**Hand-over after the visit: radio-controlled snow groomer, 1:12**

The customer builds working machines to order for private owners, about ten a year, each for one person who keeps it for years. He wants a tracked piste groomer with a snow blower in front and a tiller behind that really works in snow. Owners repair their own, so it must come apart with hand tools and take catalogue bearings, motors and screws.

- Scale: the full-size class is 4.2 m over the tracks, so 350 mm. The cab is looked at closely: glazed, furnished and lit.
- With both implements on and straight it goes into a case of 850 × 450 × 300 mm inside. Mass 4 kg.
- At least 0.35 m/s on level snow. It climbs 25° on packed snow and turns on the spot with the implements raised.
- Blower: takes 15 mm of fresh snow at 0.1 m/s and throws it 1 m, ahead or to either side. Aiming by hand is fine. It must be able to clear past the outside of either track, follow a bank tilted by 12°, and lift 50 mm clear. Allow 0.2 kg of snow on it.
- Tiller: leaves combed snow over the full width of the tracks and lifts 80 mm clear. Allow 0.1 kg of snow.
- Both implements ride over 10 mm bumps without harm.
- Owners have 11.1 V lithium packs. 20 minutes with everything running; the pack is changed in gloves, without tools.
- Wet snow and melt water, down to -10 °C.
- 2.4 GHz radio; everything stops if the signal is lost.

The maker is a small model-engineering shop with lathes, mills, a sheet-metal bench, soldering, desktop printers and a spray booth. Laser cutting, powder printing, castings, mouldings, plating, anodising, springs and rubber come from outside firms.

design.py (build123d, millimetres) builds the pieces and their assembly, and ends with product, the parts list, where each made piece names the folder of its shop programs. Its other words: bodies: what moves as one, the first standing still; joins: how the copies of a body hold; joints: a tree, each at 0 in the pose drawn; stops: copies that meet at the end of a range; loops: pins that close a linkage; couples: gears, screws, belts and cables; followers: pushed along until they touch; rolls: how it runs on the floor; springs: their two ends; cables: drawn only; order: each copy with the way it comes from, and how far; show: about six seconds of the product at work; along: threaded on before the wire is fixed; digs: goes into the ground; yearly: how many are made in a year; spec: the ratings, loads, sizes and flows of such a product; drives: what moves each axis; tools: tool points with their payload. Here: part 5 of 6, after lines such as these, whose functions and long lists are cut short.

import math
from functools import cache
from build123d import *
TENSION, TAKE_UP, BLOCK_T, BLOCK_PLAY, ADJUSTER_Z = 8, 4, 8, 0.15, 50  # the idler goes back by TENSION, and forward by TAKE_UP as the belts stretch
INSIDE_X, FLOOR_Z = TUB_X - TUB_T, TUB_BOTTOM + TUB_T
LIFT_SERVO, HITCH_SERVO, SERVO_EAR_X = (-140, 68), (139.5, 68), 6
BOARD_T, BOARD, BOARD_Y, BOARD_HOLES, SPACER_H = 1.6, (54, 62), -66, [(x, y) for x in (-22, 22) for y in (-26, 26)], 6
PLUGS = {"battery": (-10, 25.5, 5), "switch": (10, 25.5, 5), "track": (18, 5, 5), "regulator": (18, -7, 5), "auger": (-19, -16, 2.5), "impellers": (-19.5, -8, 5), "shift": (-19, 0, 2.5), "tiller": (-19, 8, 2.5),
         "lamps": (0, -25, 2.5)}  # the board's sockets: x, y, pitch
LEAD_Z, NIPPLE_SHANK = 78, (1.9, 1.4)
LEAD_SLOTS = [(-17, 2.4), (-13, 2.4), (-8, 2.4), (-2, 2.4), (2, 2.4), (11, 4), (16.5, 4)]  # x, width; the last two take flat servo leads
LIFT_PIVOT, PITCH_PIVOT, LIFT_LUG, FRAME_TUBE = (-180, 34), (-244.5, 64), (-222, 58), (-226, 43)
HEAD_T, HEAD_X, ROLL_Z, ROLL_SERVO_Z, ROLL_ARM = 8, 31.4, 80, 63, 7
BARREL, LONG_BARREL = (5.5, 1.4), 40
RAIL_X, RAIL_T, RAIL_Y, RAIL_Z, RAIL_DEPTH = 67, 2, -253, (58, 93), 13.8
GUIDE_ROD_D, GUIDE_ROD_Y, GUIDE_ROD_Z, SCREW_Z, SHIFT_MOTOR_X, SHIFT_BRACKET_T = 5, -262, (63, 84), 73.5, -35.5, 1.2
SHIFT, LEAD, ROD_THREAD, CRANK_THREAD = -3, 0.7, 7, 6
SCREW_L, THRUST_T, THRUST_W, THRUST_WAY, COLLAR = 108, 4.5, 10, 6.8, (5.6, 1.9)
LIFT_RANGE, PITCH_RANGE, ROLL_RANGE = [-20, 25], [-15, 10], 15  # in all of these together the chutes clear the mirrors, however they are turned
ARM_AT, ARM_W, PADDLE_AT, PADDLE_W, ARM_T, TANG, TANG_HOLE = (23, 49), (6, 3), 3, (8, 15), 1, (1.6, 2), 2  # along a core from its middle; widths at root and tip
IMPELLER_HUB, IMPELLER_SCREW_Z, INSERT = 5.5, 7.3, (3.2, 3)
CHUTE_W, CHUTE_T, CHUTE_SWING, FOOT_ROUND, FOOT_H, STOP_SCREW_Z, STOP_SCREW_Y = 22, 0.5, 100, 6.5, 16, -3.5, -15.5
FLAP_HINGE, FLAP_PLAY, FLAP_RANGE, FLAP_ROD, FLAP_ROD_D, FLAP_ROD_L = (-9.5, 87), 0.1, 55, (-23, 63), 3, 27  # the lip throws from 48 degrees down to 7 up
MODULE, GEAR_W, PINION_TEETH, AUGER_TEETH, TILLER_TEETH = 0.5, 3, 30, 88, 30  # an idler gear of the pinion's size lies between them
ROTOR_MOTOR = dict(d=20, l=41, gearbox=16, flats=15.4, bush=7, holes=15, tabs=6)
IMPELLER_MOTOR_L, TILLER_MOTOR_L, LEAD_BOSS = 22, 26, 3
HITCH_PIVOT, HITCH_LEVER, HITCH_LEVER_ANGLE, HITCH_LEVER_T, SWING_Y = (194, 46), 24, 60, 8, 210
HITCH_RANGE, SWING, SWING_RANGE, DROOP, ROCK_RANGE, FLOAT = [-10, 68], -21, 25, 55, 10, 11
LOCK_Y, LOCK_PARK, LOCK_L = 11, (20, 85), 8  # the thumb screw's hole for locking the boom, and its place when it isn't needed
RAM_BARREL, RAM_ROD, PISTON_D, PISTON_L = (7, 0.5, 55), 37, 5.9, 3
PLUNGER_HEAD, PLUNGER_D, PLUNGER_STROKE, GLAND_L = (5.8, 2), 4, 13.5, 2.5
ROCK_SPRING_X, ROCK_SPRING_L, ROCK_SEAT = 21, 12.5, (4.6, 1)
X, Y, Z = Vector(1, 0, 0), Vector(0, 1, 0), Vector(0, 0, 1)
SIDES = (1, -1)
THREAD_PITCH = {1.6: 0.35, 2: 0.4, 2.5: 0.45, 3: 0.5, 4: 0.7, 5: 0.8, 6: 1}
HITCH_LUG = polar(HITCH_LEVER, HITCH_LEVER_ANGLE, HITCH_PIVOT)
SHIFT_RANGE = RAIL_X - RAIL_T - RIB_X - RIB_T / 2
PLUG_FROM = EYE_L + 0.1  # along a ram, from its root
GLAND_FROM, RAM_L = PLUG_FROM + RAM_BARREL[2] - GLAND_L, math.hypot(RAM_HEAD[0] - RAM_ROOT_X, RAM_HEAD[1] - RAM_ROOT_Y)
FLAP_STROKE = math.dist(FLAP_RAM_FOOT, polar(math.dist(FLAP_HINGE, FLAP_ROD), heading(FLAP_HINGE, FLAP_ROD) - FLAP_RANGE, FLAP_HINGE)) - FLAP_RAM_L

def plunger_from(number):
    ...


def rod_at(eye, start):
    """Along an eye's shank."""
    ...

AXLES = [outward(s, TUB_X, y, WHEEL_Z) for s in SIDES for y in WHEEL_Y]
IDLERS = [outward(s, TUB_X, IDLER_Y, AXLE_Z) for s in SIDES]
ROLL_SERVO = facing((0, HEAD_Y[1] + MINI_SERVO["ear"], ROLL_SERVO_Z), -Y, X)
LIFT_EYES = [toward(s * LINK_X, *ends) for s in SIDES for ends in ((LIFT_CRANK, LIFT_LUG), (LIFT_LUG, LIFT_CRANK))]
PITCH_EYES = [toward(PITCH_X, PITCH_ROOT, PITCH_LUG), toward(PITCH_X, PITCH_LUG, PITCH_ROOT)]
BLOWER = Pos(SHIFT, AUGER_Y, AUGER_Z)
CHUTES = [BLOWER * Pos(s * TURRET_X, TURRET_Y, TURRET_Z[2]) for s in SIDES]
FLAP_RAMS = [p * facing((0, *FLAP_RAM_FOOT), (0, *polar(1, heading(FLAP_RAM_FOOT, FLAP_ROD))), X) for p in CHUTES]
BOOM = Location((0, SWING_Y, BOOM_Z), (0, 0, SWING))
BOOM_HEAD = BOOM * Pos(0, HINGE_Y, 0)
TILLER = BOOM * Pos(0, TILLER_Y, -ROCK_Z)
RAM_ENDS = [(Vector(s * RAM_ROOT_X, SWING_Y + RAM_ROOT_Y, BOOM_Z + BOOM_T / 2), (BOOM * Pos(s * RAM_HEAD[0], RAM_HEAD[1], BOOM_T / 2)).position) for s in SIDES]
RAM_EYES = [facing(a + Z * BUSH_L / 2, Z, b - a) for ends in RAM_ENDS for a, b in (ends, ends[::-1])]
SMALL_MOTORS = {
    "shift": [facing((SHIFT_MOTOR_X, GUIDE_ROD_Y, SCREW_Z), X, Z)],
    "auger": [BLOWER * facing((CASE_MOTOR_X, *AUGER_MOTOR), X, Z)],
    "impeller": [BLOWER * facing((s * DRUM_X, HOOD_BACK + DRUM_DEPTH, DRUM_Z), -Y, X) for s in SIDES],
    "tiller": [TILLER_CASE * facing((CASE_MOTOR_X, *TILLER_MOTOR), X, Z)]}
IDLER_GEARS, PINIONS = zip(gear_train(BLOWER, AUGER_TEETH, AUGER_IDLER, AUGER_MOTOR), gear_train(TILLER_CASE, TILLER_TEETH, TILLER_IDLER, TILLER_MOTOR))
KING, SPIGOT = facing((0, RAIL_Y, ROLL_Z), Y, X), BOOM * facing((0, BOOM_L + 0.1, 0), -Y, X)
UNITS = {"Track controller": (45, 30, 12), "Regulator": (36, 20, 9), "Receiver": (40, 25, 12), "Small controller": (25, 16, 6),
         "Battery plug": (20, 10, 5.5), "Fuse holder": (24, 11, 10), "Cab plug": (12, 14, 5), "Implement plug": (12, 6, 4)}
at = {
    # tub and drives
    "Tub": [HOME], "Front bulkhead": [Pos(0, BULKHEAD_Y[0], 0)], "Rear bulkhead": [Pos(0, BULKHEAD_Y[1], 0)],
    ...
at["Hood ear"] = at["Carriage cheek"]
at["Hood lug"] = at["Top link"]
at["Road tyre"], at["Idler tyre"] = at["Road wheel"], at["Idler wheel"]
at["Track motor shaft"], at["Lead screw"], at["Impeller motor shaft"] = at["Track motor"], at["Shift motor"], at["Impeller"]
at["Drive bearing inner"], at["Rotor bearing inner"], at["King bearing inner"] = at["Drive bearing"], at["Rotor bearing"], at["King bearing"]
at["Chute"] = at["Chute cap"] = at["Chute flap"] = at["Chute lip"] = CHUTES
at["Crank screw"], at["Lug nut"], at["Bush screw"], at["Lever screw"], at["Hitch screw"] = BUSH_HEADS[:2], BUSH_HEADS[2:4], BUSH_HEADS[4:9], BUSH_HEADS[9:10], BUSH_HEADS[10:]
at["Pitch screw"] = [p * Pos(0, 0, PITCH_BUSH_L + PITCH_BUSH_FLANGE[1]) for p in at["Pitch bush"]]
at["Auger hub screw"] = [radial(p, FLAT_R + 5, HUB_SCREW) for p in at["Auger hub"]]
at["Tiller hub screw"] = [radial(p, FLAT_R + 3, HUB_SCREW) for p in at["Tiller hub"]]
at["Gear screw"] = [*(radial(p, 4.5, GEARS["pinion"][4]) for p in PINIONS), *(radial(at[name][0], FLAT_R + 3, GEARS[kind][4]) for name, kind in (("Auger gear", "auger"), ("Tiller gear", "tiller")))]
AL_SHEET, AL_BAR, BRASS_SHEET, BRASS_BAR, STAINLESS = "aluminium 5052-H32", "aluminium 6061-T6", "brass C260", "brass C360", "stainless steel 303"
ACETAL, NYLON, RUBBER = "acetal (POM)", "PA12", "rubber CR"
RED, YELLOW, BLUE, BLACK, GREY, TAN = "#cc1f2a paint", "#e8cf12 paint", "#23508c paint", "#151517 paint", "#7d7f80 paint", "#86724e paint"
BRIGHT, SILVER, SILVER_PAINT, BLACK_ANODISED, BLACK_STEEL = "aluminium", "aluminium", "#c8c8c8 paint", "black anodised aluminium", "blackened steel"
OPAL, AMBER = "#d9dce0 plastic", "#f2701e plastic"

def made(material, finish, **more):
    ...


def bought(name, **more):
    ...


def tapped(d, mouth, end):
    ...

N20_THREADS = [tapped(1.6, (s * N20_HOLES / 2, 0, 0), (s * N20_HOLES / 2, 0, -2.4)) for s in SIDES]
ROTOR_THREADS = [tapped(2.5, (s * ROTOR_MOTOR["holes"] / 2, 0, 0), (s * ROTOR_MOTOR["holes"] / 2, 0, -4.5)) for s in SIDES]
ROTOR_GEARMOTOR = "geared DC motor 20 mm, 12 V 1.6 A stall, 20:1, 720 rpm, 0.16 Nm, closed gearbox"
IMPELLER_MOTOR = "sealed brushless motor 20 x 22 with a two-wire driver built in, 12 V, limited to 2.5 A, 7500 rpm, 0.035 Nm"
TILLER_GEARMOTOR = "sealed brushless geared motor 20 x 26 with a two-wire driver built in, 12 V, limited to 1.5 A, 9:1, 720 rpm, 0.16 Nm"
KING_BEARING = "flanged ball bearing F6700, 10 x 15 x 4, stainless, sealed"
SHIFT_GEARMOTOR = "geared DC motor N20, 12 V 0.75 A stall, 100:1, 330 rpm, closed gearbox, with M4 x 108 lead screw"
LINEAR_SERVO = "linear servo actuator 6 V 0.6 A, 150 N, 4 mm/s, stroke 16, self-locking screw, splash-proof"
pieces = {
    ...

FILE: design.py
    "Rear gasket": made(RUBBER, "black rubber"),
    "Roof lens": made("acrylic", OPAL),
    "Headlamp lens": made("acrylic", OPAL),
    "Indicator lens": made("acrylic", AMBER),
    "Beacon base": made(AL_BAR, BRIGHT),
    "Beacon": made("acrylic", AMBER),
    "Lamp": bought("LED 3"),
    "Left mirror arm": made(BRASS_SHEET, BLACK),
    "Right mirror arm": made(BRASS_SHEET, BLACK),
    "Mirror": made("resin", BLACK),
    "Grab rail": made(BRASS_SHEET, BLACK),
    "Seat box": made(NYLON, TAN),
    "Seat": made(NYLON, "#2c3444 paint"),
    "Door trim": made("ABS", TAN),
    "Console": made(NYLON, BLACK),
    "Knob": made("acrylic", "#e8502a plastic"),
    "Display": made("acrylic", "grey plastic"),
    # Front carrier
    "Pivot pin": made(STAINLESS, "stainless steel"),
    "Pivot clip": bought("DIN6799 3.2"),
    "Frame side": made(BRASS_SHEET, BLACK),
    "Pivot tube": made(BRASS_SHEET, BLACK),
    "Frame tube": made(BRASS_SHEET, BLACK),
    "Pitch servo plate": made(BRASS_SHEET, BLACK),
    "Hose hoop": made(BRASS_SHEET, BLACK),
    "Crank pin": made(STAINLESS, "stainless steel"),
    "Rod eye": made(BRASS_SHEET, "nickel"),
    "Lift rod": made("stainless steel 304", "stainless steel"),
    "Float eye": made(BRASS_SHEET, "nickel"),
    "Long barrel": made(AL_BAR, BLACK_ANODISED),
    "Link bush": made(STAINLESS, "stainless steel"),
    "Crank screw": bought("ISO7045 M2x10"),
    "Bush screw": bought("ISO7045 M2x8"),
    "Lug screw": bought("ISO7045 M2x12"),
    "Lug nut": bought("ISO10511 M2"),
    "Pitch servo": bought(LINEAR_SERVO, grams=28, finish="black plastic"),
    "Pitch servo rod": bought(LINEAR_SERVO, grams=4, finish="steel"),
    "Roll servo": bought("mini servo 6 V 1.2 A, 0.5 Nm, metal gears, waterproof, with a servo saver of 0.3 Nm as its pin arm", grams=19, finish="black plastic"),
    "Roll servo arm": bought("mini servo 6 V 1.2 A, 0.5 Nm, metal gears, waterproof, with a servo saver of 0.3 Nm as its pin arm", grams=2, finish="steel"),
    "Small servo screw": bought("ISO7045 M2x6"),
    "Carrier head": made(AL_BAR, BLACK_ANODISED),
    "Pitch bush": made(STAINLESS, "stainless steel"),
    "Pitch screw": bought("ISO7380 M3x10", finish=BLACK_STEEL),
    "King bearing": bought(KING_BEARING, grams=1.5, finish="steel"),
    "King bearing inner": bought(KING_BEARING, grams=0.7, finish="steel"),
    "King pin": made("aluminium 7075-T6", BLACK_ANODISED),
    "King washer": bought("ISO7089 M6"),
    "King nut": bought("ISO7040 M6"),
    "Push pad": made(ACETAL, "black plastic"),
    "Rail washer": bought("ISO7089 M3"),
    "Rail screw": bought("ISO7380 M3x6"),
    "Shift rail": made(AL_SHEET, BLACK),
    "Shift motor bracket": made("stainless steel 304", "stainless steel"),
    "Bracket rivet": bought("RIVET 1.6x3.2", material=AL_SHEET, finish=BRIGHT),
    "Rail grommet": bought("nylon cable bush 3.5 x 2", material="PA6", finish="black plastic"),
    "Guide rod": made(STAINLESS, "stainless steel"),
    "Rod screw": bought("ISO7380 M3x8", finish=BLACK_STEEL),
    "Housing screw": bought("ISO7380 M3x12", finish=BLACK_STEEL),
    "Thrust housing": made(AL_BAR, BLACK_ANODISED),
    "Thrust bearing": bought("ball bearing MR84, 4 x 8 x 3, stainless, sealed", grams=0.4, finish="steel"),
    "Thrust bearing inner": bought("ball bearing MR84, 4 x 8 x 3, stainless, sealed", grams=0.2, finish="steel"),
    "Screw collar": made(BRASS_BAR, "brass"),
    "Shift motor": bought(SHIFT_GEARMOTOR, grams=10, finish="steel", threads=N20_THREADS),
    "Lead screw": bought(SHIFT_GEARMOTOR, grams=9, finish="steel", threads=[{"male": True, "d": 4, "pitch": LEAD, "from": [0, 0, 2], "to": [0, 0, SCREW_L]}]),
    "Small motor screw": bought("ISO7045 M1.6x3"),
    # Carriage and blower
    "Carriage beam": made(BRASS_SHEET, BLACK),
    "Nut rib": made(BRASS_SHEET, BLACK),
    "Open rib": made(BRASS_SHEET, BLACK),
    "Carriage cheek": made(BRASS_SHEET, BLACK),
    "Top link": made(AL_BAR, BRIGHT),
    "Fork pin": made(STAINLESS, "stainless steel"),
    "Fork clip": bought("DIN6799 1.5"),
    "Blower hood": made(BRASS_SHEET, YELLOW),
    "Blower side": made(BRASS_SHEET, YELLOW),
    "Top bar": made(BRASS_SHEET, YELLOW),
    "Hood ear": made(BRASS_SHEET, YELLOW),
    "Hood lug": made(BRASS_SHEET, YELLOW),
    "Bearing cone": made(AL_BAR, YELLOW),
    "Hood strip": made(AL_SHEET, "#b4b5ba paint"),
    "Hood cover": made(AL_SHEET, YELLOW),
    "Rotor bearing": bought("BEARING 684"),
    "Rotor bearing inner": bought("BEARING 684"),
    "Auger shaft": made(STAINLESS, "stainless steel"),
    "Auger core": made(BRASS_SHEET, YELLOW),
    "Auger hub": made(BRASS_BAR, YELLOW),
    "Auger hub screw": bought("ISO4026 M3x5"),
    "Auger arm": made(BRASS_SHEET, YELLOW),
    "Auger paddle": made(BRASS_SHEET, YELLOW),
    "Right-hand spiral": made(BRASS_SHEET, YELLOW),
    "Left-hand spiral": made(BRASS_SHEET, YELLOW),
    "Auger gear": made("aluminium 7075-T6", BRIGHT),
    "Pinion": made(BRASS_BAR, "brass"),
    "Idler gear": made(BRASS_BAR, "brass"),
    "Idler pin": bought("ISO2338 3x12"),
    "Gear screw": bought("ISO4026 M2x3"),
    "Auger case": made(NYLON, YELLOW),
    "Auger case lid": made(NYLON, YELLOW),
    "Case screw": bought("TAPPING 2.2x9.5"),
    "Auger motor": bought(ROTOR_GEARMOTOR, grams=42, finish="steel", threads=ROTOR_THREADS),
    "Auger motor shaft": bought(ROTOR_GEARMOTOR, grams=1.5, finish="steel"),
    "Rotor motor screw": bought("ISO7380 M2.5x5"),
    "Motor cover": made(NYLON, BLACK),
    "Left drum": made(NYLON, YELLOW),
    "Right drum": made(NYLON, YELLOW),
    "Impeller": made(NYLON, YELLOW),
    "Impeller insert": bought("brass press-in insert M2, 3.2 x 3", material=BRASS_BAR, finish="brass", threads=[tapped(2, (0, 0, INSERT[1]), (0, 0, 0))]),
    "Impeller screw": bought("ISO4026 M2x4"),
    "Hood screw": bought("TAPPING 2.2x6.5"),
    "Impeller motor": bought(IMPELLER_MOTOR, grams=26, finish="black paint", threads=ROTOR_THREADS),
    "Impeller motor shaft": bought(IMPELLER_MOTOR, grams=1.5, finish="steel"),
    "Chute ring": bought("ORING 20x1.5"),
    "Chute foot": made(NYLON, SILVER_PAINT),
    "Stop screw": bought("thread-forming screw for plastics 2.2 x 5, blunt", material=STAINLESS, finish="steel", threads=[{"male": True, "d": 2.2, "pitch": -1, "from": [0, 0, 0], "to": [0, 0, -5]}]),
    "Chute": made(AL_SHEET, SILVER),
    "Chute cap": made(AL_SHEET, SILVER),
    "Chute flap": made(AL_SHEET, SILVER),
    "Chute lip": made(AL_SHEET, SILVER),
    "Chute screw": bought("TAPPING 2.2x4.5"),
    "Chute rivet": bought("RIVET 1.6x1", material=AL_SHEET, finish=BRIGHT),
    "Hinge rivet": bought("RIVET 1.6x1.1", material=BRASS_SHEET, finish="nickel"),
    "Flap rod": made(BRASS_BAR, "nickel"),
    "Flap ram barrel": made(AL_BAR, BLACK_ANODISED),
    "Flap ram rod": made("stainless steel 304", "stainless steel"),
    "Ram collar": made(BRASS_BAR, "brass"),
    "Ram ring": bought("ORING 1.5x1"),
    "Flap ram pin": bought("ISO2338 1.5x8"),
    # Rear carrier and tiller
    "Hitch": made(NYLON, BLACK),
    "Float link": made(ACETAL, "black plastic"),
    "Lever screw": bought("ISO7045 M2x16"),
    "Lever washer": bought("ISO7089 M2"),
    "Lever nut": bought("ISO10511 M2"),
    "Hitch screw": bought("TAPPING 2.2x9.5"),
    "Swing pin": made(STAINLESS, "stainless steel"),
    "Boom": made(AL_BAR, BLACK_ANODISED),
    "Boom lock": bought("knurled thumb screw DIN 653 M3x8", material=STAINLESS, finish="steel", threads=[{"male": True, "d": 3, "pitch": THREAD_PITCH[3], "from": [0, 0, 0], "to": [0, 0, -LOCK_L]}]),
    "Boom head": made(AL_BAR, BLACK_ANODISED),
    "Stop pin": bought("ISO2338 3x20"),
    "Roll spigot": made(BRASS_BAR, "nickel"),
    "Spigot clip": bought("DIN6799 6"),
    "Ram barrel": made(AL_BAR, BLACK_ANODISED),
    "Ram piston": made(BRASS_SHEET, "brass"),
    "Ram gland": made(BRASS_SHEET, "brass"),
    "Ram plunger": made(STAINLESS, "stainless steel"),
    "Left ram spring": made("stainless spring steel 301", "stainless steel"),
    "Right ram spring": made("stainless spring steel 301", "stainless steel"),
    "Ram stub": made("stainless steel 304", "stainless steel"),
    "Ram rod": made("stainless steel 304", "stainless steel"),
    "Tiller frame": made(NYLON, "#3a3c40 paint"),
    "Rock spring": made("stainless spring steel 301", "stainless steel"),
    "Frame screw": bought("ISO7045 M2x8"),
    "Ear screw": bought("TAPPING 2.2x9.5"),
    "Left tiller hood": made(BRASS_SHEET, YELLOW),
    "Right tiller hood": made(BRASS_SHEET, YELLOW),
    "Pad screw": bought("TAPPING 2.2x6.5"),
    "Tiller apron": made(BRASS_SHEET, YELLOW),
    "Tiller side": made(BRASS_SHEET, YELLOW),
    "Bearing cup": made(BRASS_BAR, YELLOW),
    "Left tiller wing": made(RUBBER, "#cc1f2a rubber"),
    "Right tiller wing": made(RUBBER, "#cc1f2a rubber"),
    "Wing rivet": bought("RIVET 1.6x2.5", material=AL_SHEET, finish=BRIGHT),
    "Finishing mat": made(RUBBER, "#d8b810 rubber"),
    "Mat strip": made(AL_SHEET, YELLOW),
    "Mat rivet": bought("RIVET 1.6x2.5", material=AL_SHEET, finish=BRIGHT),
    "Tiller case": made(NYLON, YELLOW),
    "Tiller case lid": made(NYLON, YELLOW),
    "Tiller gear": made("aluminium 7075-T6", BRIGHT),
    "Tiller motor": bought(TILLER_GEARMOTOR, grams=32, finish=YELLOW, threads=ROTOR_THREADS),
    "Tiller motor shaft": bought(TILLER_GEARMOTOR, grams=1.5, finish="steel"),
    "Tiller shaft": made(STAINLESS, "stainless steel"),
    "Tiller core": made(BRASS_SHEET, BLACK),
    "Tiller hub": made(BRASS_BAR, BLACK),
    "Tiller hub screw": bought("ISO4026 M3x3"),
    "Tiller disc": made(BRASS_SHEET, BLACK),
}
for name, piece in pieces.items():
    if "bought" not in piece:
        piece["folder"] = name.lower().replace(" ", "_").replace("-", "_")


# ---------------------------------------------------------------- the machine

HANDS = {1: "left", 2: "right"}


def every(*names):
    return [f"{name}-{k + 1}" for name in names for k in range(len(at[name]))]


def some(name, *numbers):
    return [f"{name}-{k}" for k in numbers]


def place_of(copy):
    name, number = copy.rsplit("-", 1)
    return at[name][int(number) - 1]


def xyz(vector):
    return [round(v, 4) + 0 for v in vector]


def share(name, part, parts=2):
    """That part (1, 2 ...) of a piece's copies."""
    each = len(at[name]) // parts
    return every(name)[(part - 1) * each:part * each]


def joined(kind, these, those):
    """Each of these to one of those, which are shared out among them in turn."""
    return [[copy, those[k * len(those) // len(these)], kind] for k, copy in enumerate(these)]


def joint(name, on, place, way=Z, travel=None, kind="hinge", **more):
    """Moves the body of the same name, about or along that way of the place."""
    return {"name": name, "type": kind, "on": on, "moves": name, "at": xyz(place.position), "axis": xyz((place * Pos(way)).position - place.position), **({"range": travel} if travel else {}), **more}


def loop(first, second, place, way=Z, **more):
    return {"between": [first, second], "at": xyz(place.position), "axis": xyz((place * Pos(way)).position - place.position), **more}


bodies = {
    "chassis": ["Tub-1"],
    **{f"road wheel {k}": [f"Road wheel-{k}", f"Road tyre-{k}"] for k in range(1, len(AXLES) + 1)},
    "lift crank": [*every("Lift servo arm", "Crank pin", "Crank screw"), *some("Link bush", 1, 2)],
    "front lift": [*every("Frame side", "Pivot tube", "Frame tube", "Pitch servo plate", "Hose hoop", "Lug screw", "Lug nut"), *some("Link bush", 3, 4, 5), "Bush screw-1"],
    "pitch servo": ["Pitch servo-1"],
    "pitch servo rod": ["Pitch servo rod-1"],
    "front pitch": [*every("Carrier head", "King bearing", "Push pad", "Roll servo", "Small servo screw"), *some("Pitch bush", 1, 2), *some("Pitch screw", 1, 2), "Link bush-6", "Bush screw-2"],
    "roll crank": ["Roll servo arm-1"],
    "front roll": [*every("Shift rail", "Rail grommet", "Rail screw", "Shift motor bracket", "Bracket rivet", "Guide rod", "Rod screw", "Housing screw", "Thrust housing", "Thrust bearing", "Shift motor"),
                   *every("King pin", "King bearing inner", "King washer", "King nut", "Rail washer", "Small motor screw")],
    "lead screw": every("Lead screw", "Screw collar", "Thrust bearing inner"),
    "side shift": [*every("Carriage beam", "Nut rib", "Open rib", "Carriage cheek", "Top link", "Fork pin", "Fork clip", "Blower hood", "Blower side", "Top bar", "Hood ear", "Hood lug", "Bearing cone", "Hood strip", "Hood cover",
                          "Auger case", "Auger case lid", "Auger motor", "Left drum", "Right drum", "Hood screw", "Impeller motor", "Stop screw"), "Motor cover-1", "Idler pin-1",
                   *some("Rotor bearing", 1, 2), *some("Case screw", 1, 2), *some("Rotor motor screw", 1, 2, 5, 6, 7, 8), *some("Implement plug", 1, 2)],
    "auger": [*every("Auger shaft", "Auger core", "Auger hub", "Auger hub screw", "Auger arm", "Auger paddle", "Right-hand spiral", "Left-hand spiral", "Auger gear"), "Gear screw-3", *some("Rotor bearing inner", 1, 2)],
    "auger idler": ["Idler gear-1"],
    "auger pinion": ["Auger motor shaft-1", "Pinion-1", "Gear screw-1"],
    "hitch crank": ["Hitch servo arm-1", "Link bush-7", "Bush screw-3"],
    "float link": ["Float link-1"],
    "rear lift": [*every("Hitch", "Swing pin", "Hitch screw", "Lever screw", "Lever washer", "Lever nut"), *some("Pivot clip", 5, 6), *some("Link bush", 10, 11, 12)],
    "rear swing": ["Boom-1", "Boom lock-1", *some("Link bush", 8, 9), *some("Bush screw", 4, 5)],
    "rear pitch": [*every("Boom head", "Stop pin", "Rock spring"), *some("Pitch bush", 3, 4), *some("Pitch screw", 3, 4)],
    "rear roll": [*every("Tiller frame", "Frame screw", "Ear screw", "Left tiller hood", "Right tiller hood", "Pad screw", "Tiller apron", "Tiller side", "Bearing cup", "Left tiller wing", "Right tiller wing", "Wing rivet", "Finishing mat", "Mat strip", "Mat rivet",
                         "Tiller case", "Tiller case lid", "Tiller motor"), "Roll spigot-1", "Spigot clip-1", "Idler pin-2", "Implement plug-3",
                  *some("Rotor bearing", 3, 4), *some("Case screw", 3, 4), *some("Rotor motor screw", 3, 4)],
    "tiller rotor": [*every("Tiller shaft", "Tiller core", "Tiller hub", "Tiller hub screw", "Tiller disc", "Tiller gear"), "Gear screw-4", *some("Rotor bearing inner", 3, 4)],
    "tiller idler": ["Idler gear-2"],
    "tiller pinion": ["Tiller motor shaft-1", "Pinion-2", "Gear screw-2"]}
joints = [
    *(joint(f"road wheel {k}", "chassis", Pos(place.position), X) for k, place in enumerate(at["Road wheel"], 1)),  # the track turns them
    joint("front lift", "chassis", Pos(0, *LIFT_PIVOT), -X, LIFT_RANGE),
    joint("lift crank", "chassis", Pos(0, *LIFT_SERVO), X),
    joint("front pitch", "front lift", Pos(0, *PITCH_PIVOT), -X, PITCH_RANGE),
    joint("pitch servo", "front lift", PITCH_EYES[0]),
    joint("pitch servo rod", "pitch servo", PITCH_EYES[0], X, None, "slide"),
    joint("front roll", "front pitch", KING, Z, [-ROLL_RANGE, ROLL_RANGE]),
    joint("roll crank", "front pitch", ROLL_SERVO),
    joint("side shift", "front roll", Pos(SHIFT, GUIDE_ROD_Y, SCREW_Z), X, [-SHIFT_RANGE - SHIFT, SHIFT_RANGE - SHIFT], "slide"),
    joint("lead screw", "front roll", at["Lead screw"][0], -Z),
    joint("auger", "side shift", BLOWER, X),
    joint("auger idler", "side shift", IDLER_GEARS[0]),
    joint("auger pinion", "side shift", PINIONS[0]),
    joint("rear lift", "chassis", Pos(0, *HITCH_PIVOT), X, HITCH_RANGE),
    joint("hitch crank", "chassis", Pos(0, *HITCH_SERVO), X),
    joint("float link", "hitch crank", at["Float link"][0]),
    joint("rear swing", "rear lift", BOOM, Z, [-SWING_RANGE - SWING, SWING_RANGE - SWING], holds_by="load"),
    joint("rear pitch", "rear swing", BOOM_HEAD, X, [-DROOP, 0], holds_by="load", after={"rear lift": HITCH_RANGE[1]}),  # the ground holds it at 0; lifted, it falls to its other stop
    joint("rear roll", "rear pitch", SPIGOT, Z, [-ROCK_RANGE, ROCK_RANGE], holds_by="load"),
    joint("tiller rotor", "rear roll", TILLER, X),
    joint("tiller idler", "rear roll", IDLER_GEARS[1]),
    joint("tiller pinion", "rear roll", PINIONS[1])]
loops = [
    loop("pitch servo rod", "front pitch", PITCH_EYES[1]),
    loop("front roll", "roll crank", Pos(0, RAIL_Y - RAIL_T / 2, ROLL_SERVO_Z - ROLL_ARM), Y, type="slot", along=[0, 0, 1]),
    loop("float link", "rear lift", Pos(at["Float link"][0].position.X, *HITCH_LUG), X)]  # the pin hangs at the end of a slot, which lets the tiller float up by 25 degrees
stops = [
    *({"joint": "rear swing", "at": s * SWING_RANGE - SWING, "between": ["Boom-1", "Hitch-1"]} for s in SIDES),
    *({"joint": "side shift", "at": s * SHIFT_RANGE - SHIFT, "between": [rib, "Shift rail-1"]} for s, rib in zip(SIDES, every("Nut rib", "Open rib"))),
    *({"joint": "rear roll", "at": s * ROCK_RANGE, "between": ["Tiller frame-1", "Boom head-1"]} for s in SIDES),
    {"joint": "rear pitch", "at": 0, "between": ["Stop pin-1", "Boom-1"]}, {"joint": "rear pitch", "at": -DROOP, "between": ["Boom head-1", "Boom-1"]}]
springs = [{"copy": copy, "from": ["rear pitch", xyz(place_of(copy).position)], "to": ["rear roll", xyz(place_of(copy).position + ROCK_SPRING_L * Z)]} for copy in every("Rock spring")]
followers = []
couples = [
    {"follows": "lead screw", "drive": "side shift", "ratio": 360 / LEAD, "between": ["Lead screw-1", "Nut rib-1"]},
    {"follows": "auger idler", "drive": "auger", "ratio": -AUGER_TEETH / PINION_TEETH, "between": ["Idler gear-1", "Auger gear-1"]},
    {"follows": "auger pinion", "drive": "auger idler", "ratio": -1, "between": ["Pinion-1", "Idler gear-1"]},
    {"follows": "tiller idler", "drive": "tiller rotor", "ratio": -TILLER_TEETH / PINION_TEETH, "between": ["Idler gear-2", "Tiller gear-1"]},
    {"follows": "tiller pinion", "drive": "tiller idler", "ratio": -1, "between": ["Pinion-2", "Idler gear-2"]}]
# At 6 V and 11.1 V. A servo is rated at 40% of its stall torque, times its linkage's least ratio near the work; a gearmotor at a quarter.
# The track controller's current limit keeps the sprockets' peak within their gearboxes' rating. The roll servo's saver gives way at its peak.
drives = [
    {"joint": "front lift", "by": ["Lift servo-1", "Lift servo arm-1"], "rated": 1.5, "peak": 3.3, "speed": 30},
    {"joint": "front pitch", "by": ["Pitch servo-1", "Pitch servo rod-1"], "rated": 1.6, "peak": 4, "speed": 8, "brake": True},  # 27 mm from the pivot; its screw locks itself
    {"joint": "front roll", "by": ["Roll servo-1", "Roll servo arm-1"], "rated": 0.68, "peak": 1, "speed": 20},
    {"joint": "side shift", "by": ["Shift motor-1", "Lead screw-1"], "rated": 25, "peak": 50, "speed": 3.5},  # its controller limits the current
    {"joint": "auger", "by": ["Auger motor-1", "Auger motor shaft-1"], "rated": 0.1, "peak": 0.4, "speed": 1350},
    {"joint": "rear lift", "by": ["Hitch servo-1", "Hitch servo arm-1"], "rated": 0.8, "peak": 2, "speed": 30},
    {"joint": "tiller rotor", "by": ["Tiller motor-1", "Tiller motor shaft-1"], "rated": 0.035, "peak": 0.14, "speed": 4000}]

for n, hand in HANDS.items():
    own = lambda *names: [copy for name in names for copy in share(name, n)]
    rivets, (floor, *piston, gland) = own("Chute rivet"), own("Ram collar")
    bodies.update({
        f"{hand} sprocket": [*own("Sprocket shaft", "Shaft pulley", "Shim", "Sprocket", "Cross pin", "Drive bearing inner"), f"Pulley screw-{n}"],
        f"{hand} motor": [*own("Track motor shaft", "Motor pulley"), f"Pulley screw-{n + 2}"],
        f"{hand} tensioner": [*own("Idler axle", "Tensioner block"), f"Wheel clip-{len(AXLES) + n}"],
        f"{hand} adjuster": own("Adjuster", "Adjuster nut"),
        f"{hand} idler": own("Idler wheel", "Idler tyre"),
        f"{hand} lift link": [f"Rod eye-{n}", f"Float eye-{n}", f"Lift rod-{n}", f"Long barrel-{n}"],
        f"{hand} impeller": own("Impeller motor shaft", "Impeller", "Impeller insert", "Impeller screw"),
        f"{hand} chute": [*own("Chute foot", "Chute ring", "Chute", "Chute screw", "Chute cap", "Hinge rivet", "Flap ram pin"), *rivets[:4]],
        f"{hand} flap": [*own("Chute flap", "Chute lip"), *rivets[4:]],
        f"{hand} flap ram": [*own("Flap ram barrel"), floor, gland],
        f"{hand} flap ram rod": [*own("Flap ram rod", "Ram ring", "Flap rod"), *piston],
        f"{hand} ram": [f"Rod eye-{2 * n + 1}", *own("Ram stub", "Ram piston", "Ram barrel", "Ram gland"), f"{hand.title()} ram spring-1"],
        f"{hand} plunger": own("Ram plunger"),
        f"{hand} ram rod": [f"Rod eye-{2 * n + 2}", f"Ram rod-{n}"]})
    seated = GLAND_FROM - PLUNGER_HEAD[1] - plunger_from(n)
    joints += [
        joint(f"{hand} sprocket", "chassis", Pos(at["Sprocket"][n - 1].position), X),
        joint(f"{hand} motor", "chassis", Pos(at["Track motor"][n - 1].position), X),
        joint(f"{hand} tensioner", "chassis", Pos(IDLERS[n - 1].position), Y, [0, TENSION], "slide"),
        joint(f"{hand} adjuster", "chassis", at["Adjuster"][n - 1], Z, [0, 360 * TENSION / THREAD_PITCH[3]]),
        joint(f"{hand} idler", f"{hand} tensioner", Pos(at["Idler wheel"][n - 1].position), X),
        joint(f"{hand} lift link", "lift crank", LIFT_EYES[2 * n - 2]),
        joint(f"{hand} impeller", "side shift", at["Impeller"][n - 1]),
        joint(f"{hand} chute", "side shift", CHUTES[n - 1], Z, [-CHUTE_SWING, CHUTE_SWING], holds_by=[f"Chute ring-{n}", f"{hand.title()} drum-1"]),
        joint(f"{hand} flap", f"{hand} chute", CHUTES[n - 1] * Pos(0, *FLAP_HINGE), -X),  # its ram ends its travel at 0 and FLAP_RANGE
        joint(f"{hand} flap ram", f"{hand} chute", FLAP_RAMS[n - 1], X),
        joint(f"{hand} flap ram rod", f"{hand} flap ram", FLAP_RAMS[n - 1], Z, [0, FLAP_STROKE], "slide", holds_by=[f"Ram ring-{n}", f"Flap ram barrel-{n}"]),
        joint(f"{hand} ram", "rear lift", RAM_EYES[2 * n - 2]),
        joint(f"{hand} plunger", f"{hand} ram", RAM_EYES[2 * n - 2], X, [seated - PLUNGER_STROKE, seated], "slide"),
        joint(f"{hand} ram rod", f"{hand} ram", RAM_EYES[2 * n - 2], X, None, "slide")]
    loops += [loop(f"{hand} lift link", "front lift", LIFT_EYES[2 * n - 1]), loop(f"{hand} ram rod", "rear swing", RAM_EYES[2 * n - 1])]  # the lug hangs at the end of the float eye's slot
    loops.append(loop(f"{hand} flap ram rod", f"{hand} flap", at["Flap rod"][n - 1]))
    followers.append({"joint": f"{hand} plunger", "between": [f"Ram plunger-{n}", f"Rod eye-{2 * n + 2}"], "toward": 1})
    springs.append({"copy": f"{hand.title()} ram spring-1", "from": [f"{hand} ram", xyz(rod_at(RAM_EYES[2 * n - 2], PLUG_FROM + PISTON_L).position)], "to": [f"{hand} plunger", xyz(at["Ram plunger"][n - 1].position)]})
    stops += [{"joint": f"{hand} tensioner", "at": 0, "between": [f"Idler tyre-{n}", f"Guide band-{n}"]},  # the taut track; a stretched one lets it go on by TAKE_UP
              {"joint": f"{hand} plunger", "at": seated, "between": [f"Ram plunger-{n}", f"Ram gland-{n}"]},
              {"joint": f"{hand} tensioner", "at": TENSION, "between": [f"Idler axle-{n}", "Tub-1"]},
              {"joint": f"{hand} flap ram rod", "at": 0, "between": [piston[0], floor]}, {"joint": f"{hand} flap ram rod", "at": FLAP_STROKE, "between": [piston[1], gland]},
              *({"joint": f"{hand} chute", "at": s * CHUTE_SWING, "between": [f"Stop screw-{n}", f"Chute foot-{n}"]} for s in SIDES)]
    couples += [{"follows": f"{hand} motor", "drive": f"{hand} sprocket", "between": [f"Motor pulley-{n}", f"Shaft pulley-{n}"], "belt": f"Drive belt-{n}"},
                {"follows": f"{hand} idler", "drive": f"{hand} sprocket", "between": [f"Idler tyre-{n}", f"Sprocket-{n}"], "belt": f"Guide band-{n}"},
                {"follows": f"{hand} tensioner", "drive": f"{hand} adjuster", "ratio": THREAD_PITCH[3] / 360, "between": [f"Tensioner block-{n}", f"Adjuster-{n}"]}]
    drives += [{"joint": f"{hand} sprocket", "by": [f"Track motor-{n}", f"Track motor shaft-{n}"], "rated": 0.5, "peak": 1.2, "speed": 760},
               {"joint": f"{hand} impeller", "by": [f"Impeller motor-{n}", f"Impeller motor shaft-{n}"], "rated": 0.012, "peak": 0.035, "speed": 41000}]  # 13 m/s at the blades' tips

TUB, CAB, CAB_BASE, HOOD = (every(name) for name in ("Tub", "Cab", "Cab base", "Blower hood"))
TILLER_HOODS = every("Left tiller hood", "Right tiller hood")
# Glue on shafts, the crank pin and the bearings is retaining compound or epoxy; the compound in the bearings' seats gives way to a hand puller. Solder is tin-silver, which leaves the brass its temper.
# The auger motor's cover is bedded in silicone. Screws in metal, but for the deck's and the boom's thumb screws, and the lead screw's collars go in with medium threadlocker.
joins = [
    *joined("glue", every("Drive bearing"), every("Bearing tube")), *joined("glue", every("Drive bearing inner"), every("Sprocket shaft")),
    *joined("press", every("Cross pin"), every("Sprocket shaft")),
    *joined("press", every("Clinch nut")[:4], every("Motor cradle")), *joined("press", every("Clinch nut")[4:8], every("Servo bracket")), *joined("press", every("Clinch nut")[8:], TUB),
    *joined("glue", every("Road tyre", "Idler tyre"), every("Road wheel", "Idler wheel")),
    *joined("glue", every("Hose nipple")[:-2], every("Hose plate")), *joined("glue", every("Hose nipple")[-2:], every("Rear bulkhead")),
    *joined("glue", every("Blanking plug"), TUB), *joined("tie", every("Battery strap"), every("Battery")), *joined("tie", every("Battery strap"), every("Battery tray")),
    *joined("glue", every("Track controller", "Regulator", "Receiver", "Small controller", "Battery plug", "Fuse holder"), TUB),  # on double-sided tape, which peels off again
    *joined("glue", every("Cab plug"), CAB_BASE), *joined("glue", every("Implement plug"), [*HOOD, *HOOD, TILLER_HOODS[1]]),  # by their sockets
    *joined("glue", every("Rear grommet", "Rail grommet"), every("Rear bulkhead", "Shift rail")),
    *joined("snap", every("Main switch"), CAB_BASE), *joined("glue", every("Railing", "Tread plate"), every("Deck")),
    # cab
    *joined("glue", every("Windscreen", "Side window", "Rear window", "Windscreen gasket", "Side gasket", "Rear gasket", "Roof lens", "Beacon base", "Left mirror arm", "Right mirror arm", "Grab rail"), CAB),
    *joined("glue", some("Lamp", 1, 2, 3, 4, 7, 8), CAB), *joined("glue", every("Beacon"), every("Beacon base")), *joined("glue", every("Mirror"), every("Left mirror arm", "Right mirror arm")),
    *joined("glue", [*every("Headlamp lens", "Indicator lens", "Seat box", "Console"), *some("Lamp", 5, 6)], CAB_BASE),
    *joined("glue", every("Seat"), every("Seat box")), *joined("glue", every("Door trim"), every("Seat box")), *joined("glue", every("Knob", "Display"), every("Console")),
    # links and push frame
    *joined("glue", every("Crank pin"), every("Lift servo arm")),
    *joined("solder", some("Rod eye", 1, 2), every("Lift rod")), *joined("solder", every("Float eye"), every("Lift rod")), *joined("glue", every("Long barrel"), every("Lift rod")),
    *joined("solder", some("Rod eye", 3, 5, 4, 6), every("Ram stub", "Ram rod")), *joined("solder", every("Ram piston"), every("Ram stub")),
    *joined("glue", every("Ram barrel"), every("Ram piston")), *joined("glue", every("Ram gland"), every("Ram barrel")), *joined("press", every("Stop pin"), every("Boom head")),
    *(join for name in ("Pivot tube", "Frame tube") for join in joined("solder", every("Frame side", "Pitch servo plate"), every(name))),
    *joined("solder", every("Frame side"), every("Hose hoop")), *joined("glue", every("King bearing"), every("Carrier head")), *joined("press", every("Push pad"), every("Carrier head")),
    # blower
    *(join for beam in every("Carriage beam") for join in joined("solder", every("Nut rib", "Open rib", "Carriage cheek"), [beam])),
    *joined("solder", every("Blower side", "Top bar", "Hood ear", "Hood lug"), HOOD), *joined("glue", every("Bearing cone"), every("Blower side")), *joined("glue", every("Hood strip", "Hood cover"), HOOD),
    *joined("glue", every("Rotor bearing"), every("Bearing cone", "Bearing cup")),
    *joined("glue", every("Rotor bearing inner"), every("Auger shaft", "Tiller shaft")),  # low strength: with the set screws slack, a shaft pushes out by hand and frees its gear case
    *joined("glue", every("Idler pin"), every("Auger case", "Tiller case")), *joined("glue", every("Motor cover"), every("Auger case")),
    *joined("solder", every("Auger hub"), every("Auger core")), *(join for name in ("Auger arm", "Auger paddle") for join in joined("solder", every(name), every("Auger core"))),
    *([arm, f"{('Right', 'Left')[k // (2 * len(ARM_AT)) % 2]}-hand spiral-{k // (4 * len(ARM_AT)) * 2 + k % 2 + 1}", "solder"] for k, arm in enumerate(every("Auger arm"))),
    *(join for name in ("Right-hand spiral", "Left-hand spiral") for join in joined("solder", every("Auger paddle"), every(name))),
    *joined("press", every("Impeller insert"), every("Impeller")),
    *(join for n in HANDS for sheets in (("Chute cap", "Chute flap"), ("Chute", "Chute lip")) for join in joined("stake", share("Chute rivet", n), [f"{name}-{n}" for name in sheets])),
    *joined("glue", some("Ram collar", 1, 4, 5, 8), every("Flap ram barrel")), *joined("solder", some("Ram collar", 2, 3, 6, 7), every("Flap ram rod")),
    *joined("solder", every("Flap rod"), every("Flap ram rod")), *joined("glue", every("Flap ram pin"), every("Chute foot")),
    # tiller
    *joined("solder", every("Tiller apron"), TILLER_HOODS), *joined("solder", every("Tiller side"), TILLER_HOODS), *joined("solder", every("Bearing cup"), every("Tiller side")),
    *joined("solder", every("Tiller hub"), every("Tiller core")), *joined("solder", every("Tiller disc"), every("Tiller core"))]


# ---------------------------------------------------------------- order of assembly


def put(copies, way=Z, travel=30, **more):
    return [{"put": list(copies), "from": xyz(way), "travel": travel, **more}]


def first(*copies):
    return [{"put": list(copies)}]


def axial(copies, travel=12, way=Z):
    """Each comes in along a way of its own frame; those that come the same way go in together."""
    steps = {}
    for copy in copies:
        place = place_of(copy)
        steps.setdefault(tuple(xyz((place * Pos(way)).position - place.position)), []).append(copy)
    return [step for along, alike in steps.items() for step in put(alike, along, travel)]


def paired(name, other, number, way, travel):
    """The two parts of a bought unit."""
    return [{**step, "put": [f"{name}-{number}", f"{other}-{number}"]} for step in axial([f"{name}-{number}"], travel, way)]


def group(name, *steps):
    return [{"group": name, "steps": [step for part in steps for step in part]}]


def pinned(bush, screw):
    return [*axial([f"Link bush-{bush}"], 6), *axial([screw], 13)]


def moved(copies, *moves):
    return [{"put": list(copies), "path": [xyz(move) for move in moves]}]


def lift_link_steps(n):
    return [*group(f"lift link {n}", first(f"Lift rod-{n}"), axial([f"Long barrel-{n}"], 80), axial([f"Rod eye-{n}", f"Float eye-{n}"], 6, -X)),
            *put([f"@lift link {n}"], Y, 60), *pinned(n + 2, f"Lug screw-{n}"), *axial([f"Lug nut-{n}"], 5)]


def drive_steps(n, s):
    return [*group(f"bearing tube {n}", first(f"Bearing tube-{n}"), paired("Drive bearing", "Drive bearing inner", 2 * n - 1, -Z, 8), paired("Drive bearing", "Drive bearing inner", 2 * n, Z, 8)),
            *put([f"@bearing tube {n}"], s * X), *axial(share("Tube screw", n), 8),
            *axial([f"Sprocket shaft-{n}"], 100), *axial([f"Shim-{n}"], 14, -Z), *axial([f"Shaft pulley-{n}"], 14, -Z), *axial([f"Pulley screw-{n}"], 6),
            *axial([f"Sprocket-{n}"], 25), *axial([f"Cross pin-{n}"], 18)]


def servo_steps(n, name):
    return [*first(f"Servo bracket-{n}"), *axial(some("Clinch nut", 2 * n + 3, 2 * n + 4), 4), *put(every(name, f"{name} arm"), -X, 30), *axial(share("Servo screw", n)), *axial(share("Servo nut", n), 6)]


def track_steps(n):
    """A track is riveted on a jig, and laid over its wheels whole while the idler is drawn back"""
    own = lambda *names: [copy for name in names for copy in share(name, n)]
    return [*({"put": [belt], "in_place": "wound"} for belt in own("Guide band", "Track belt", "Edge belt A", "Edge belt B")),
            *axial(own("Track cleat A", "Track cleat B"), 4), *axial(own("Guide rivet"), 4), *axial(own("Cleat rivet"), 4, -Z)]


def gear_case_steps(n, name, *more):
    """The motor and its three gears, shut in between case and lid."""
    return group(f"{name} drive", first(f"{name} case-1"), paired(f"{name} motor", f"{name} motor shaft", 1, -Z, 12), axial(share("Rotor motor screw", n, 4), 6), axial([f"Idler pin-{n}"], 8),
                 axial([f"Pinion-{n}"], 12), axial([f"Gear screw-{n}"], 4), axial([f"Idler gear-{n}"], 10), axial([f"{name} gear-1"], 14), axial([f"{name} case lid-1"], 16, X), axial(share("Case screw", n)),
                 *more)


def auger_half(n):
    return group(f"auger half {n}", first(f"Auger core-{n}"), axial(share("Auger hub", n), 6), axial([*share("Auger arm", n), *share("Auger paddle", n)], 4),
                 axial(share("Right-hand spiral", n), 60), axial(share("Left-hand spiral", n), 60, -Z))


def drum_steps(n):
    drum = f"{HANDS[n].title()} drum-1"
    return [*group(f"drum {n}", first(drum), paired("Impeller motor", "Impeller motor shaft", n, -Z, 12), axial(share("Rotor motor screw", n + 2, 4), 8), group(f"impeller {n}", first(f"Impeller-{n}"), axial([f"Impeller insert-{n}"], 6)),
                   put([f"@impeller {n}"], -Y, 20), axial([f"Impeller screw-{n}"], 22), chute_steps(n)),
            *put([f"@drum {n}"], Y, 20), *axial(every("Hood screw")[3 * n - 3:3 * n], 8)]


def chute_steps(n):
    rivets, (floor, low, high, gland) = share("Chute rivet", n), share("Ram collar", n)
    along = Plane(FLAP_RAMS[n - 1]).z_dir
    head = group(f"chute head {n}", first(f"Chute-{n}"), put([f"Chute cap-{n}"], Z, 30), axial(rivets[:4], 4),
                 group(f"flap {n}", first(f"Chute flap-{n}"), put([f"Chute lip-{n}"], -Z, 25), axial(rivets[4:], 4)), put([f"@flap {n}"], -Y, 25), axial(share("Hinge rivet", n), 4), axial([f"Flap rod-{n}"], 30))
    ram = group(f"flap ram {n}", first(f"Flap ram barrel-{n}"), axial([floor], 40),
                group(f"piston {n}", first(f"Flap ram rod-{n}"), axial([high], 8, -Z), axial([f"Ram ring-{n}"], 6, -Z), axial([low], 4, -Z)), put([f"@piston {n}"], along, 35), axial([gland], 18))
    return [*group(f"chute {n}", first(f"Chute foot-{n}"), put([f"Chute ring-{n}"], -Z, 6), head, put([f"@chute head {n}"], Z, 12), axial(share("Chute screw", n), 6),
                   ram, put([f"@flap ram {n}"], -along, 70), axial([f"Flap ram pin-{n}"], 9)),
            *put([f"@chute {n}"], Z, 16), *axial([f"Stop screw-{n}"], 8)]


def tiller_hood_steps(n):
    return [*group(f"tiller hood {n}", first(TILLER_HOODS[n - 1]), axial([f"Tiller apron-{n}"], 5), axial([f"Tiller side-{n}"], 5, SIDES[n - 1] * X), axial([f"Bearing cup-{n}"], 4),
                   paired("Rotor bearing", "Rotor bearing inner", n + 2, -Z, 6), axial([f"{HANDS[n].title()} tiller wing-1"], 5, SIDES[n - 1] * X), axial(share("Wing rivet", n), 4)),
            *put([f"@tiller hood {n}"], -Z, 20), *axial(share("Pad screw", n), 6)]


def tiller_rotor_steps(n):
    return [*group(f"tiller rotor {n}", first(f"Tiller core-{n}"), axial(share("Tiller disc", n), 160), axial(share("Tiller hub", n), 6)), *put([f"@tiller rotor {n}"], -Z, 30)]


BACK = (BOOM * Pos(Y)).position - BOOM.position
order = [
    *first("Tub-1"), *axial(every("Clinch nut")[8:], 4), *axial(every("Road axle")), *axial(every("Axle nut"), 8), *drive_steps(1, 1), *drive_steps(2, -1),
    *group("motors", first("Motor cradle-1"), axial(every("Clinch nut")[:4], 4), *(paired("Track motor", "Track motor shaft", n, -Z, 60) for n in HANDS), axial(every("Motor screw"), 8),
           axial(every("Motor pulley"), 12), axial(some("Pulley screw", 3, 4), 6)),
    *put(["@motors"], Z, 80), *axial(every("Floor screw")[:4], 8), *({"put": [belt], "in_place": "wound"} for belt in every("Drive belt")),  # endless; looped on before the cradle is drawn tight
    *group("front wall", first("Front bulkhead-1"), axial(every("Adjuster"), 36), axial(every("Adjuster nut"), 30), put(every("Tensioner block"), Y, 15),
           put(every("Hose plate"), -Y, 5), axial([*every("Hose plate screw"), *every("Hose nipple")[:-2]], 8)),
    *put(["@front wall"], -Y, 50), *axial(some("Tub screw", 1, 2, 6, 7)), *axial(every("Idler axle")),
    *group("lift drive", servo_steps(1, "Lift servo"), axial(every("Crank pin"), 35, -Z)),
    *put(["@lift drive"], Z, 80), *axial(some("Floor screw", 5, 6), 8),
    *group("hitch drive", servo_steps(2, "Hitch servo"), put(every("Float link"), -X, 6), pinned(7, "Bush screw-3")),
    *put(["@hitch drive"], Z, 80), *axial(some("Floor screw", 7, 8), 8),
    *put(every("Rear bulkhead"), Y, 30), *axial(some("Tub screw", 3, 4, 8, 9)), *axial([*every("Hose nipple")[-2:], "Rear grommet-1"], 8),
    # electrics
    *put(every("Battery tray"), Z, 75), *axial(every("Tray screw")),
    *axial(every("Board screw"), 16), *axial(every("Board spacer"), 14), *put(every("Power board"), Z, 70), *axial(every("Board nut"), 6),
    *axial(every("Track controller", "Regulator", "Receiver", "Small controller", "Battery plug", "Fuse holder"), 5), *put(every("Cross bar"), Z, 12), *axial(some("Tub screw", 5, 10)),
    # front carrier and blower
    *group("push frame", first("Frame tube-1"), put(every("Pitch servo plate"), X, 25), put(every("Pivot tube"), X, 50), put(["Frame side-1"], X, 6), put(["Frame side-2"], -X, 6),
           put(every("Hose hoop"), Z, 6),
           group("head", first("Carrier head-1"), *(paired("King bearing", "King bearing inner", n, -Z, 6) for n in HANDS), axial(every("Push pad"), 6),
                 put(every("Roll servo", "Roll servo arm"), -Z, 20), axial(every("Small servo screw"), 6),
                 group("rail", first("Shift rail-1"), put(every("King pin"), Y, 5), axial(every("Rail washer"), 4), axial(every("Rail screw", "Rail grommet"), 7),
                       group("carriage", first("Carriage beam-1"), put(every("Nut rib", "Open rib"), Y, 15), put(["Carriage beam-2"], Z, 10), put(every("Carriage cheek"), -Y, 20), put(every("Guide rod"), X, 130),
                             group("shift drive", first("Shift motor bracket-1"), put(every("Shift motor", "Lead screw"), -X, 112), axial(every("Small motor screw"), 5)), put(["@shift drive"], -X, 110)),
                       put(["@carriage"], -Y, 20), axial(every("Rod screw")), axial(every("Bracket rivet"), 5), axial(["Screw collar-1"], 10),
                       paired("Thrust bearing", "Thrust bearing inner", 1, Z, 8), axial(["Screw collar-2"], 5), axial(every("Thrust housing"), 8), axial(every("Housing screw"), 14)),
                 put(["@rail"], -Y, 25), axial(every("King washer")), axial(every("King nut"))),
           put(["@head"], -Y, 30), axial(some("Pitch bush", 1, 2), 6), axial(some("Pitch screw", 1, 2)),
           lift_link_steps(1), lift_link_steps(2), moved(every("Pitch servo", "Pitch servo rod"), 6 * Y + 6 * Z, 5 * Y, 25 * Y - 3 * Z, 80 * Z), pinned(5, "Bush screw-1"), pinned(6, "Bush screw-2")),
    *put(["@push frame"], -Y, 50), *axial(["Pivot pin-1"], 80), *axial(some("Pivot clip", 1, 2), 7, -X), *axial(some("Link bush", 1, 2)), *axial(every("Crank screw"), 16), *axial(every("Blanking plug"), 4),
    *group("blower", first("Blower hood-1"), put(every("Top bar"), Z, 5), put(["Blower side-1"], X, 5), put(["Blower side-2"], -X, 5), put(every("Hood ear", "Hood lug"), Y, 8), axial(every("Bearing cone"), 4),
           axial(every("Hood strip", "Hood cover"), 4), *(paired("Rotor bearing", "Rotor bearing inner", n, -Z, 6) for n in HANDS), drum_steps(1), drum_steps(2),
           gear_case_steps(1, "Auger", axial(every("Motor cover"), 45, -Z)), put(["@Auger drive"], -Z, 60),
           *(step for n in HANDS for step in (auger_half(n), put([f"@auger half {n}"], -Y, 60))),
           axial(every("Auger shaft"), 280), axial(every("Auger hub screw"), 8), axial(["Gear screw-3"], 30), axial(every("Hood screw")[6:], 8), axial(some("Implement plug", 1, 2), 4)),
    *put(["@blower"], -Y, 30), *put(every("Top link"), Z, 10), *axial(every("Fork pin"), 8), *axial(every("Fork clip"), 5, -X),
    # rear carrier and tiller
    *put(every("Hitch"), Y, 30), *axial(["Pivot pin-2"], 80), *axial(some("Pivot clip", 3, 4), 7, -X), *axial(["Link bush-10"], 6), *axial(every("Lever screw"), 17), *axial(every("Lever washer"), 4), *axial(every("Lever nut"), 4),
    *group("tiller", first("Tiller frame-1"), axial(every("Roll spigot"), 15), axial(every("Frame screw"), 12), tiller_hood_steps(1), tiller_hood_steps(2),
           put(every("Finishing mat"), BACK, 20), axial(every("Mat strip"), 4), axial(every("Mat rivet"), 5), gear_case_steps(2, "Tiller"), put(["@Tiller drive"], Z, 45),
           tiller_rotor_steps(1), tiller_rotor_steps(2), axial(every("Tiller shaft"), 360), axial(every("Tiller hub screw"), 6), axial(["Gear screw-4"], 20), axial(every("Ear screw"), 12), axial(["Implement plug-3"], 4),
           axial(every("Rock spring"), 10, -Z), group("boom head", first("Boom head-1"), axial(every("Stop pin"), 9)), put(["@boom head"], -BACK, 20), axial(every("Spigot clip"), 10, -X),
           put(every("Boom"), -BACK, 20), axial(some("Pitch bush", 3, 4), 6), axial(some("Pitch screw", 3, 4))),
    *put(["@tiller"], BACK, 30), *axial(every("Swing pin"), 20), *axial(some("Pivot clip", 5, 6), 7, -X), *axial(every("Boom lock"), 10),
    *(step for n in HANDS for part in (
        group(f"ram {n}", first(f"Ram stub-{n}"), axial([f"Rod eye-{2 * n + 1}"], 6, -X), axial([f"Ram piston-{n}"], 7), axial([f"Ram barrel-{n}"], 7), axial([f"{HANDS[n].title()} ram spring-1"], 50),
              axial([f"Ram plunger-{n}"], 20), axial([f"Ram gland-{n}"], 20),
              group(f"ram rod {n}", first(f"Ram rod-{n}"), axial([f"Rod eye-{2 * n + 2}"], 6, -X)), put([f"@ram rod {n}"], (RAM_ENDS[n - 1][1] - RAM_ENDS[n - 1][0]).normalized(), 50)),
        put([f"@ram {n}"], Z, 10), pinned(10 + n, f"Hitch screw-{n}"), pinned(7 + n, f"Bush screw-{n + 3}")) for step in part),
    # running gear
    *(step for k, (wheel_copy, tyre) in enumerate(zip(every("Road wheel", "Idler wheel"), every("Road tyre", "Idler tyre")), 1)
      for step in (*group(f"wheel {k}", first(wheel_copy), axial([tyre], 12)), *put([f"@wheel {k}"], Plane(place_of(tyre)).z_dir, 15), *axial([f"Wheel clip-{k}"], 6, -X))),
    *track_steps(1), *track_steps(2),
    # cab; the battery and the deck come last, and first off again
    *group("cab floor", first("Cab base-1"), axial(every("Headlamp lens", "Indicator lens"), 4), axial(some("Lamp", 5, 6), 6, -Z), put(every("Seat box", "Console"), Z, 30), put(every("Door trim"), Z, 30),
           put(every("Seat"), Z, 30), axial(every("Knob", "Display"), 4), put(every("Cab plug"), Z, 30), axial(every("Main switch"), 20)),
    *put(["@cab floor"], Z, 20), *axial(every("Hold-down screw")),
    *group("cab", first("Cab-1"), axial([*every("Windscreen", "Rear window"), "Side window-1"], 4), axial(["Side window-2"], 4, -Z), axial([*every("Windscreen gasket", "Rear gasket"), "Side gasket-1"], 4), axial(["Side gasket-2"], 4, -Z),
           axial(every("Roof lens", "Beacon base"), 4), axial(every("Beacon"), 4), axial(some("Lamp", 1, 2, 3, 4, 7, 8), 7, -Z),
           put(["Left mirror arm-1", "Grab rail-1"], X, 5), put(["Right mirror arm-1", "Grab rail-2"], -X, 5), put(every("Mirror"), -Y, 5)),
    *put(["@cab"], Z, 110), *axial(every("Cab screw"), 8),
    *moved(every("Battery"), 9 * Z, 5 * Y, 22 * Z, 6 * Y, 70 * Z), {"put": every("Battery strap"), "in_place": "wound"},
    *group("deck", first("Deck-1"), put(every("Tread plate"), Z, 5), put(every("Railing"), Z, 5), put(every("Mud flap"), Y, 5), axial(every("Flap rivet"), 5)),
    *moved(["@deck"], 6 * Y, 30 * Z), *axial(every("Deck screw"))]


# ---------------------------------------------------------------- cables and hoses

WIRE = {1: "red plastic", -1: "black plastic"}
HOSE = "black rubber"
CHUTE_HOSE_BOWS = {"left": ((21, -250, 138), "side shift", (27, -280, 143), (29, -302, 122), (30, -299, 94)),  # from the hoop down to the hood; the nearer chute's hose has its slack in a higher bow
                   "right": ((21, -256, 120), "side shift", (20, -288, 112), (15, -298, 93))}


def lead(d, finish, *stations):
    """Through points as drawn; a body's name says what carries those after it."""
    body, points = "chassis", []
    for item in stations:
        if isinstance(item, str):
            body = item
        else:
            points.append((body, Vector(item)))
    runs = [b - a for (_, a), (_, b) in zip(points, points[1:])]
    return {"d": d, "finish": finish, "through": [[body, xyz(p), xyz((before + after).normalized())] for (body, p), before, after in zip(points, runs[:1] + runs, runs + runs[-1:])]}


def socket(name, pin, rise=16):
    """From a pad of the board upward; pins count from the socket's middle in half pitches."""
    x, y, pitch = PLUGS[name]
    pad_at = Vector(x + pin * pitch / 2, BOARD_Y + y, FLOOR_Z + SPACER_H + BOARD_T)
    return pad_at, pad_at + rise * Z


def terminal(place, point, way, length):
    """Toward a terminal, which lies at that point of the place and looks that way."""
    return (place * Pos(Vector(point) + Vector(way) * length)).position, (place * Pos(point)).position


def port(name, number, x, y=0, length=7):
    """Toward the face of an electronic unit."""
    return terminal(at[name][number - 1], (x, y, UNITS[name][2]), Z, length)


def end_port(name, number, end, across, length=4):
    """Toward one end of a unit or plug."""
    long, _, high = UNITS[name]
    return terminal(at[name][number - 1], (end * long / 2, across, high / 2), end * X, length)


def local(place, *points):
    return [(place * Pos(p)).position for p in points]


def auger_tab(s):
    """In through the motor cover's hole."""
    back = -ROTOR_MOTOR["l"]
    return local(SMALL_MOTORS["auger"][0], (0.8 * s, -16, back + 1), (0.8 * s, -10, back + 0.6), (2 * s, -7, back - 0.8), (ROTOR_MOTOR["tabs"] * s, -1, back - 0.8))


def lead_boss(motor, length, x):
    """Toward a brushless motor's lead boss, x from its middle."""
    return terminal(motor, (x, -ROTOR_MOTOR["d"] / 2 - 0.5, LEAD_BOSS - length), -Y, 3)


def lamp_leg(number, s):
    return terminal(at["Lamp"][number - 1], (1.25 * s, 0, -4), -Z, 2.5)


def through_plate(k, below):
    """From under the lift servo, up behind the front bulkhead and out of the hose plate's k-th slot."""
    x = LEAD_SLOTS[k][0]
    return (below, -125, 50), (below, -153, 52), ((x + below) / 2, -162, 66), (x, -166.5, LEAD_Z - 1), (x, -171, LEAD_Z), (x, -176, LEAD_Z)


def nipple(number):
    return terminal(at["Hose nipple"][number - 1], (0, 0, 4), Z, 5)[::-1]


def on_barrel(copy, along):
    place = place_of(copy)
    top = (place * Pos(0, 0, along)).position + BARREL[0] / 2 * (Z - Plane(place).z_dir * Plane(place).z_dir.Z).normalized()
    return top + 5 * Z, top


def at_tiller(x, y, z):
    return (TILLER * Pos(x, y, z)).position


def at_boom(x, y, z):
    return (BOOM * Pos(x, y, z)).position


def over_boom(start, x, peak):
    """From the tub's rear along the boom, then in an arch over the tiller's hood."""
    return (start, 197, 81), (start, 208, 77), "rear swing", at_boom(x, 20, 12), at_boom(x, 42, 7), at_boom(x, 80, 9), "rear pitch", at_boom(x - 4, 100, 22), "rear roll", at_tiller(x - 18, -12, peak - 6), at_tiller(x - 22, 2, peak)


# 11.1 V, 17.4 A for a second with everything stalled: the battery feeds its XT30 plug and the 15 A blade fuse, both under the deck, then the power board and the main switch (a 12 V 20 A rocker), which cuts everything. Behind them:
#   track controller, 2 x 10 A, limited to 2.6 A a side (1.2 Nm at the sprocket): the two track motors, on a pair of 0.75 mm2 leads each
#   small controllers 1 to 4, 6 A: auger motor (black pair) and tiller motor (over the boom), 1.5 A each, and the shift motor (thin pair), limited to 0.2 A (50 N at the carriage's ends), each behind a 2 A resettable fuse;
#     both impeller motors (red pair), 2.5 A a motor, on an XT30 behind a 5 A resettable fuse. Each cuts out when its motor has stood at its current limit for a second
#   four resistors on the board: four strings of two white lamps, 15 mA each, through the cab's floor; those in the shell have a plug and a slack loop behind the seats
# 6 V, 8 A: the regulator (4 A from the board, on an XT30 behind a 5 A resettable fuse) feeds the receiver's servo bus, and through it the lift and hitch servos (2.5 A), the roll servo (1.2 A)
#   and the pitch servo (0.6 A), each on its three-core lead.
# The receiver commands every controller by a three-core lead, and stops them all if the signal is lost. The servos have their own potentiometers; there are no brakes or encoders.
# The board is lacquered against melt water. Leads run along the tub's walls, clear of the battery's way out, and blower and tiller unplug on their hoods.
# Ahead of the hose plate every lead and hose has a bow of slack, which the push frame takes up as it goes down.
cables = [
    lead(2.6, WIRE[1], *end_port("Battery plug", 1, -1, 2.5)[::-1], *end_port("Fuse holder", 1, 1, 0)),
    lead(2.6, WIRE[1], *end_port("Fuse holder", 1, -1, 0)[::-1], (-24, -27, 79), (-9, -38, 68), *socket("battery", 1, 24)[::-1]),
    lead(2.6, WIRE[-1], *end_port("Battery plug", 1, -1, -2.5)[::-1], (-23, 12, 84), (-22, -16, 84), (-21, -28, 76), (-13, -38, 66), *socket("battery", -1, 24)[::-1]),
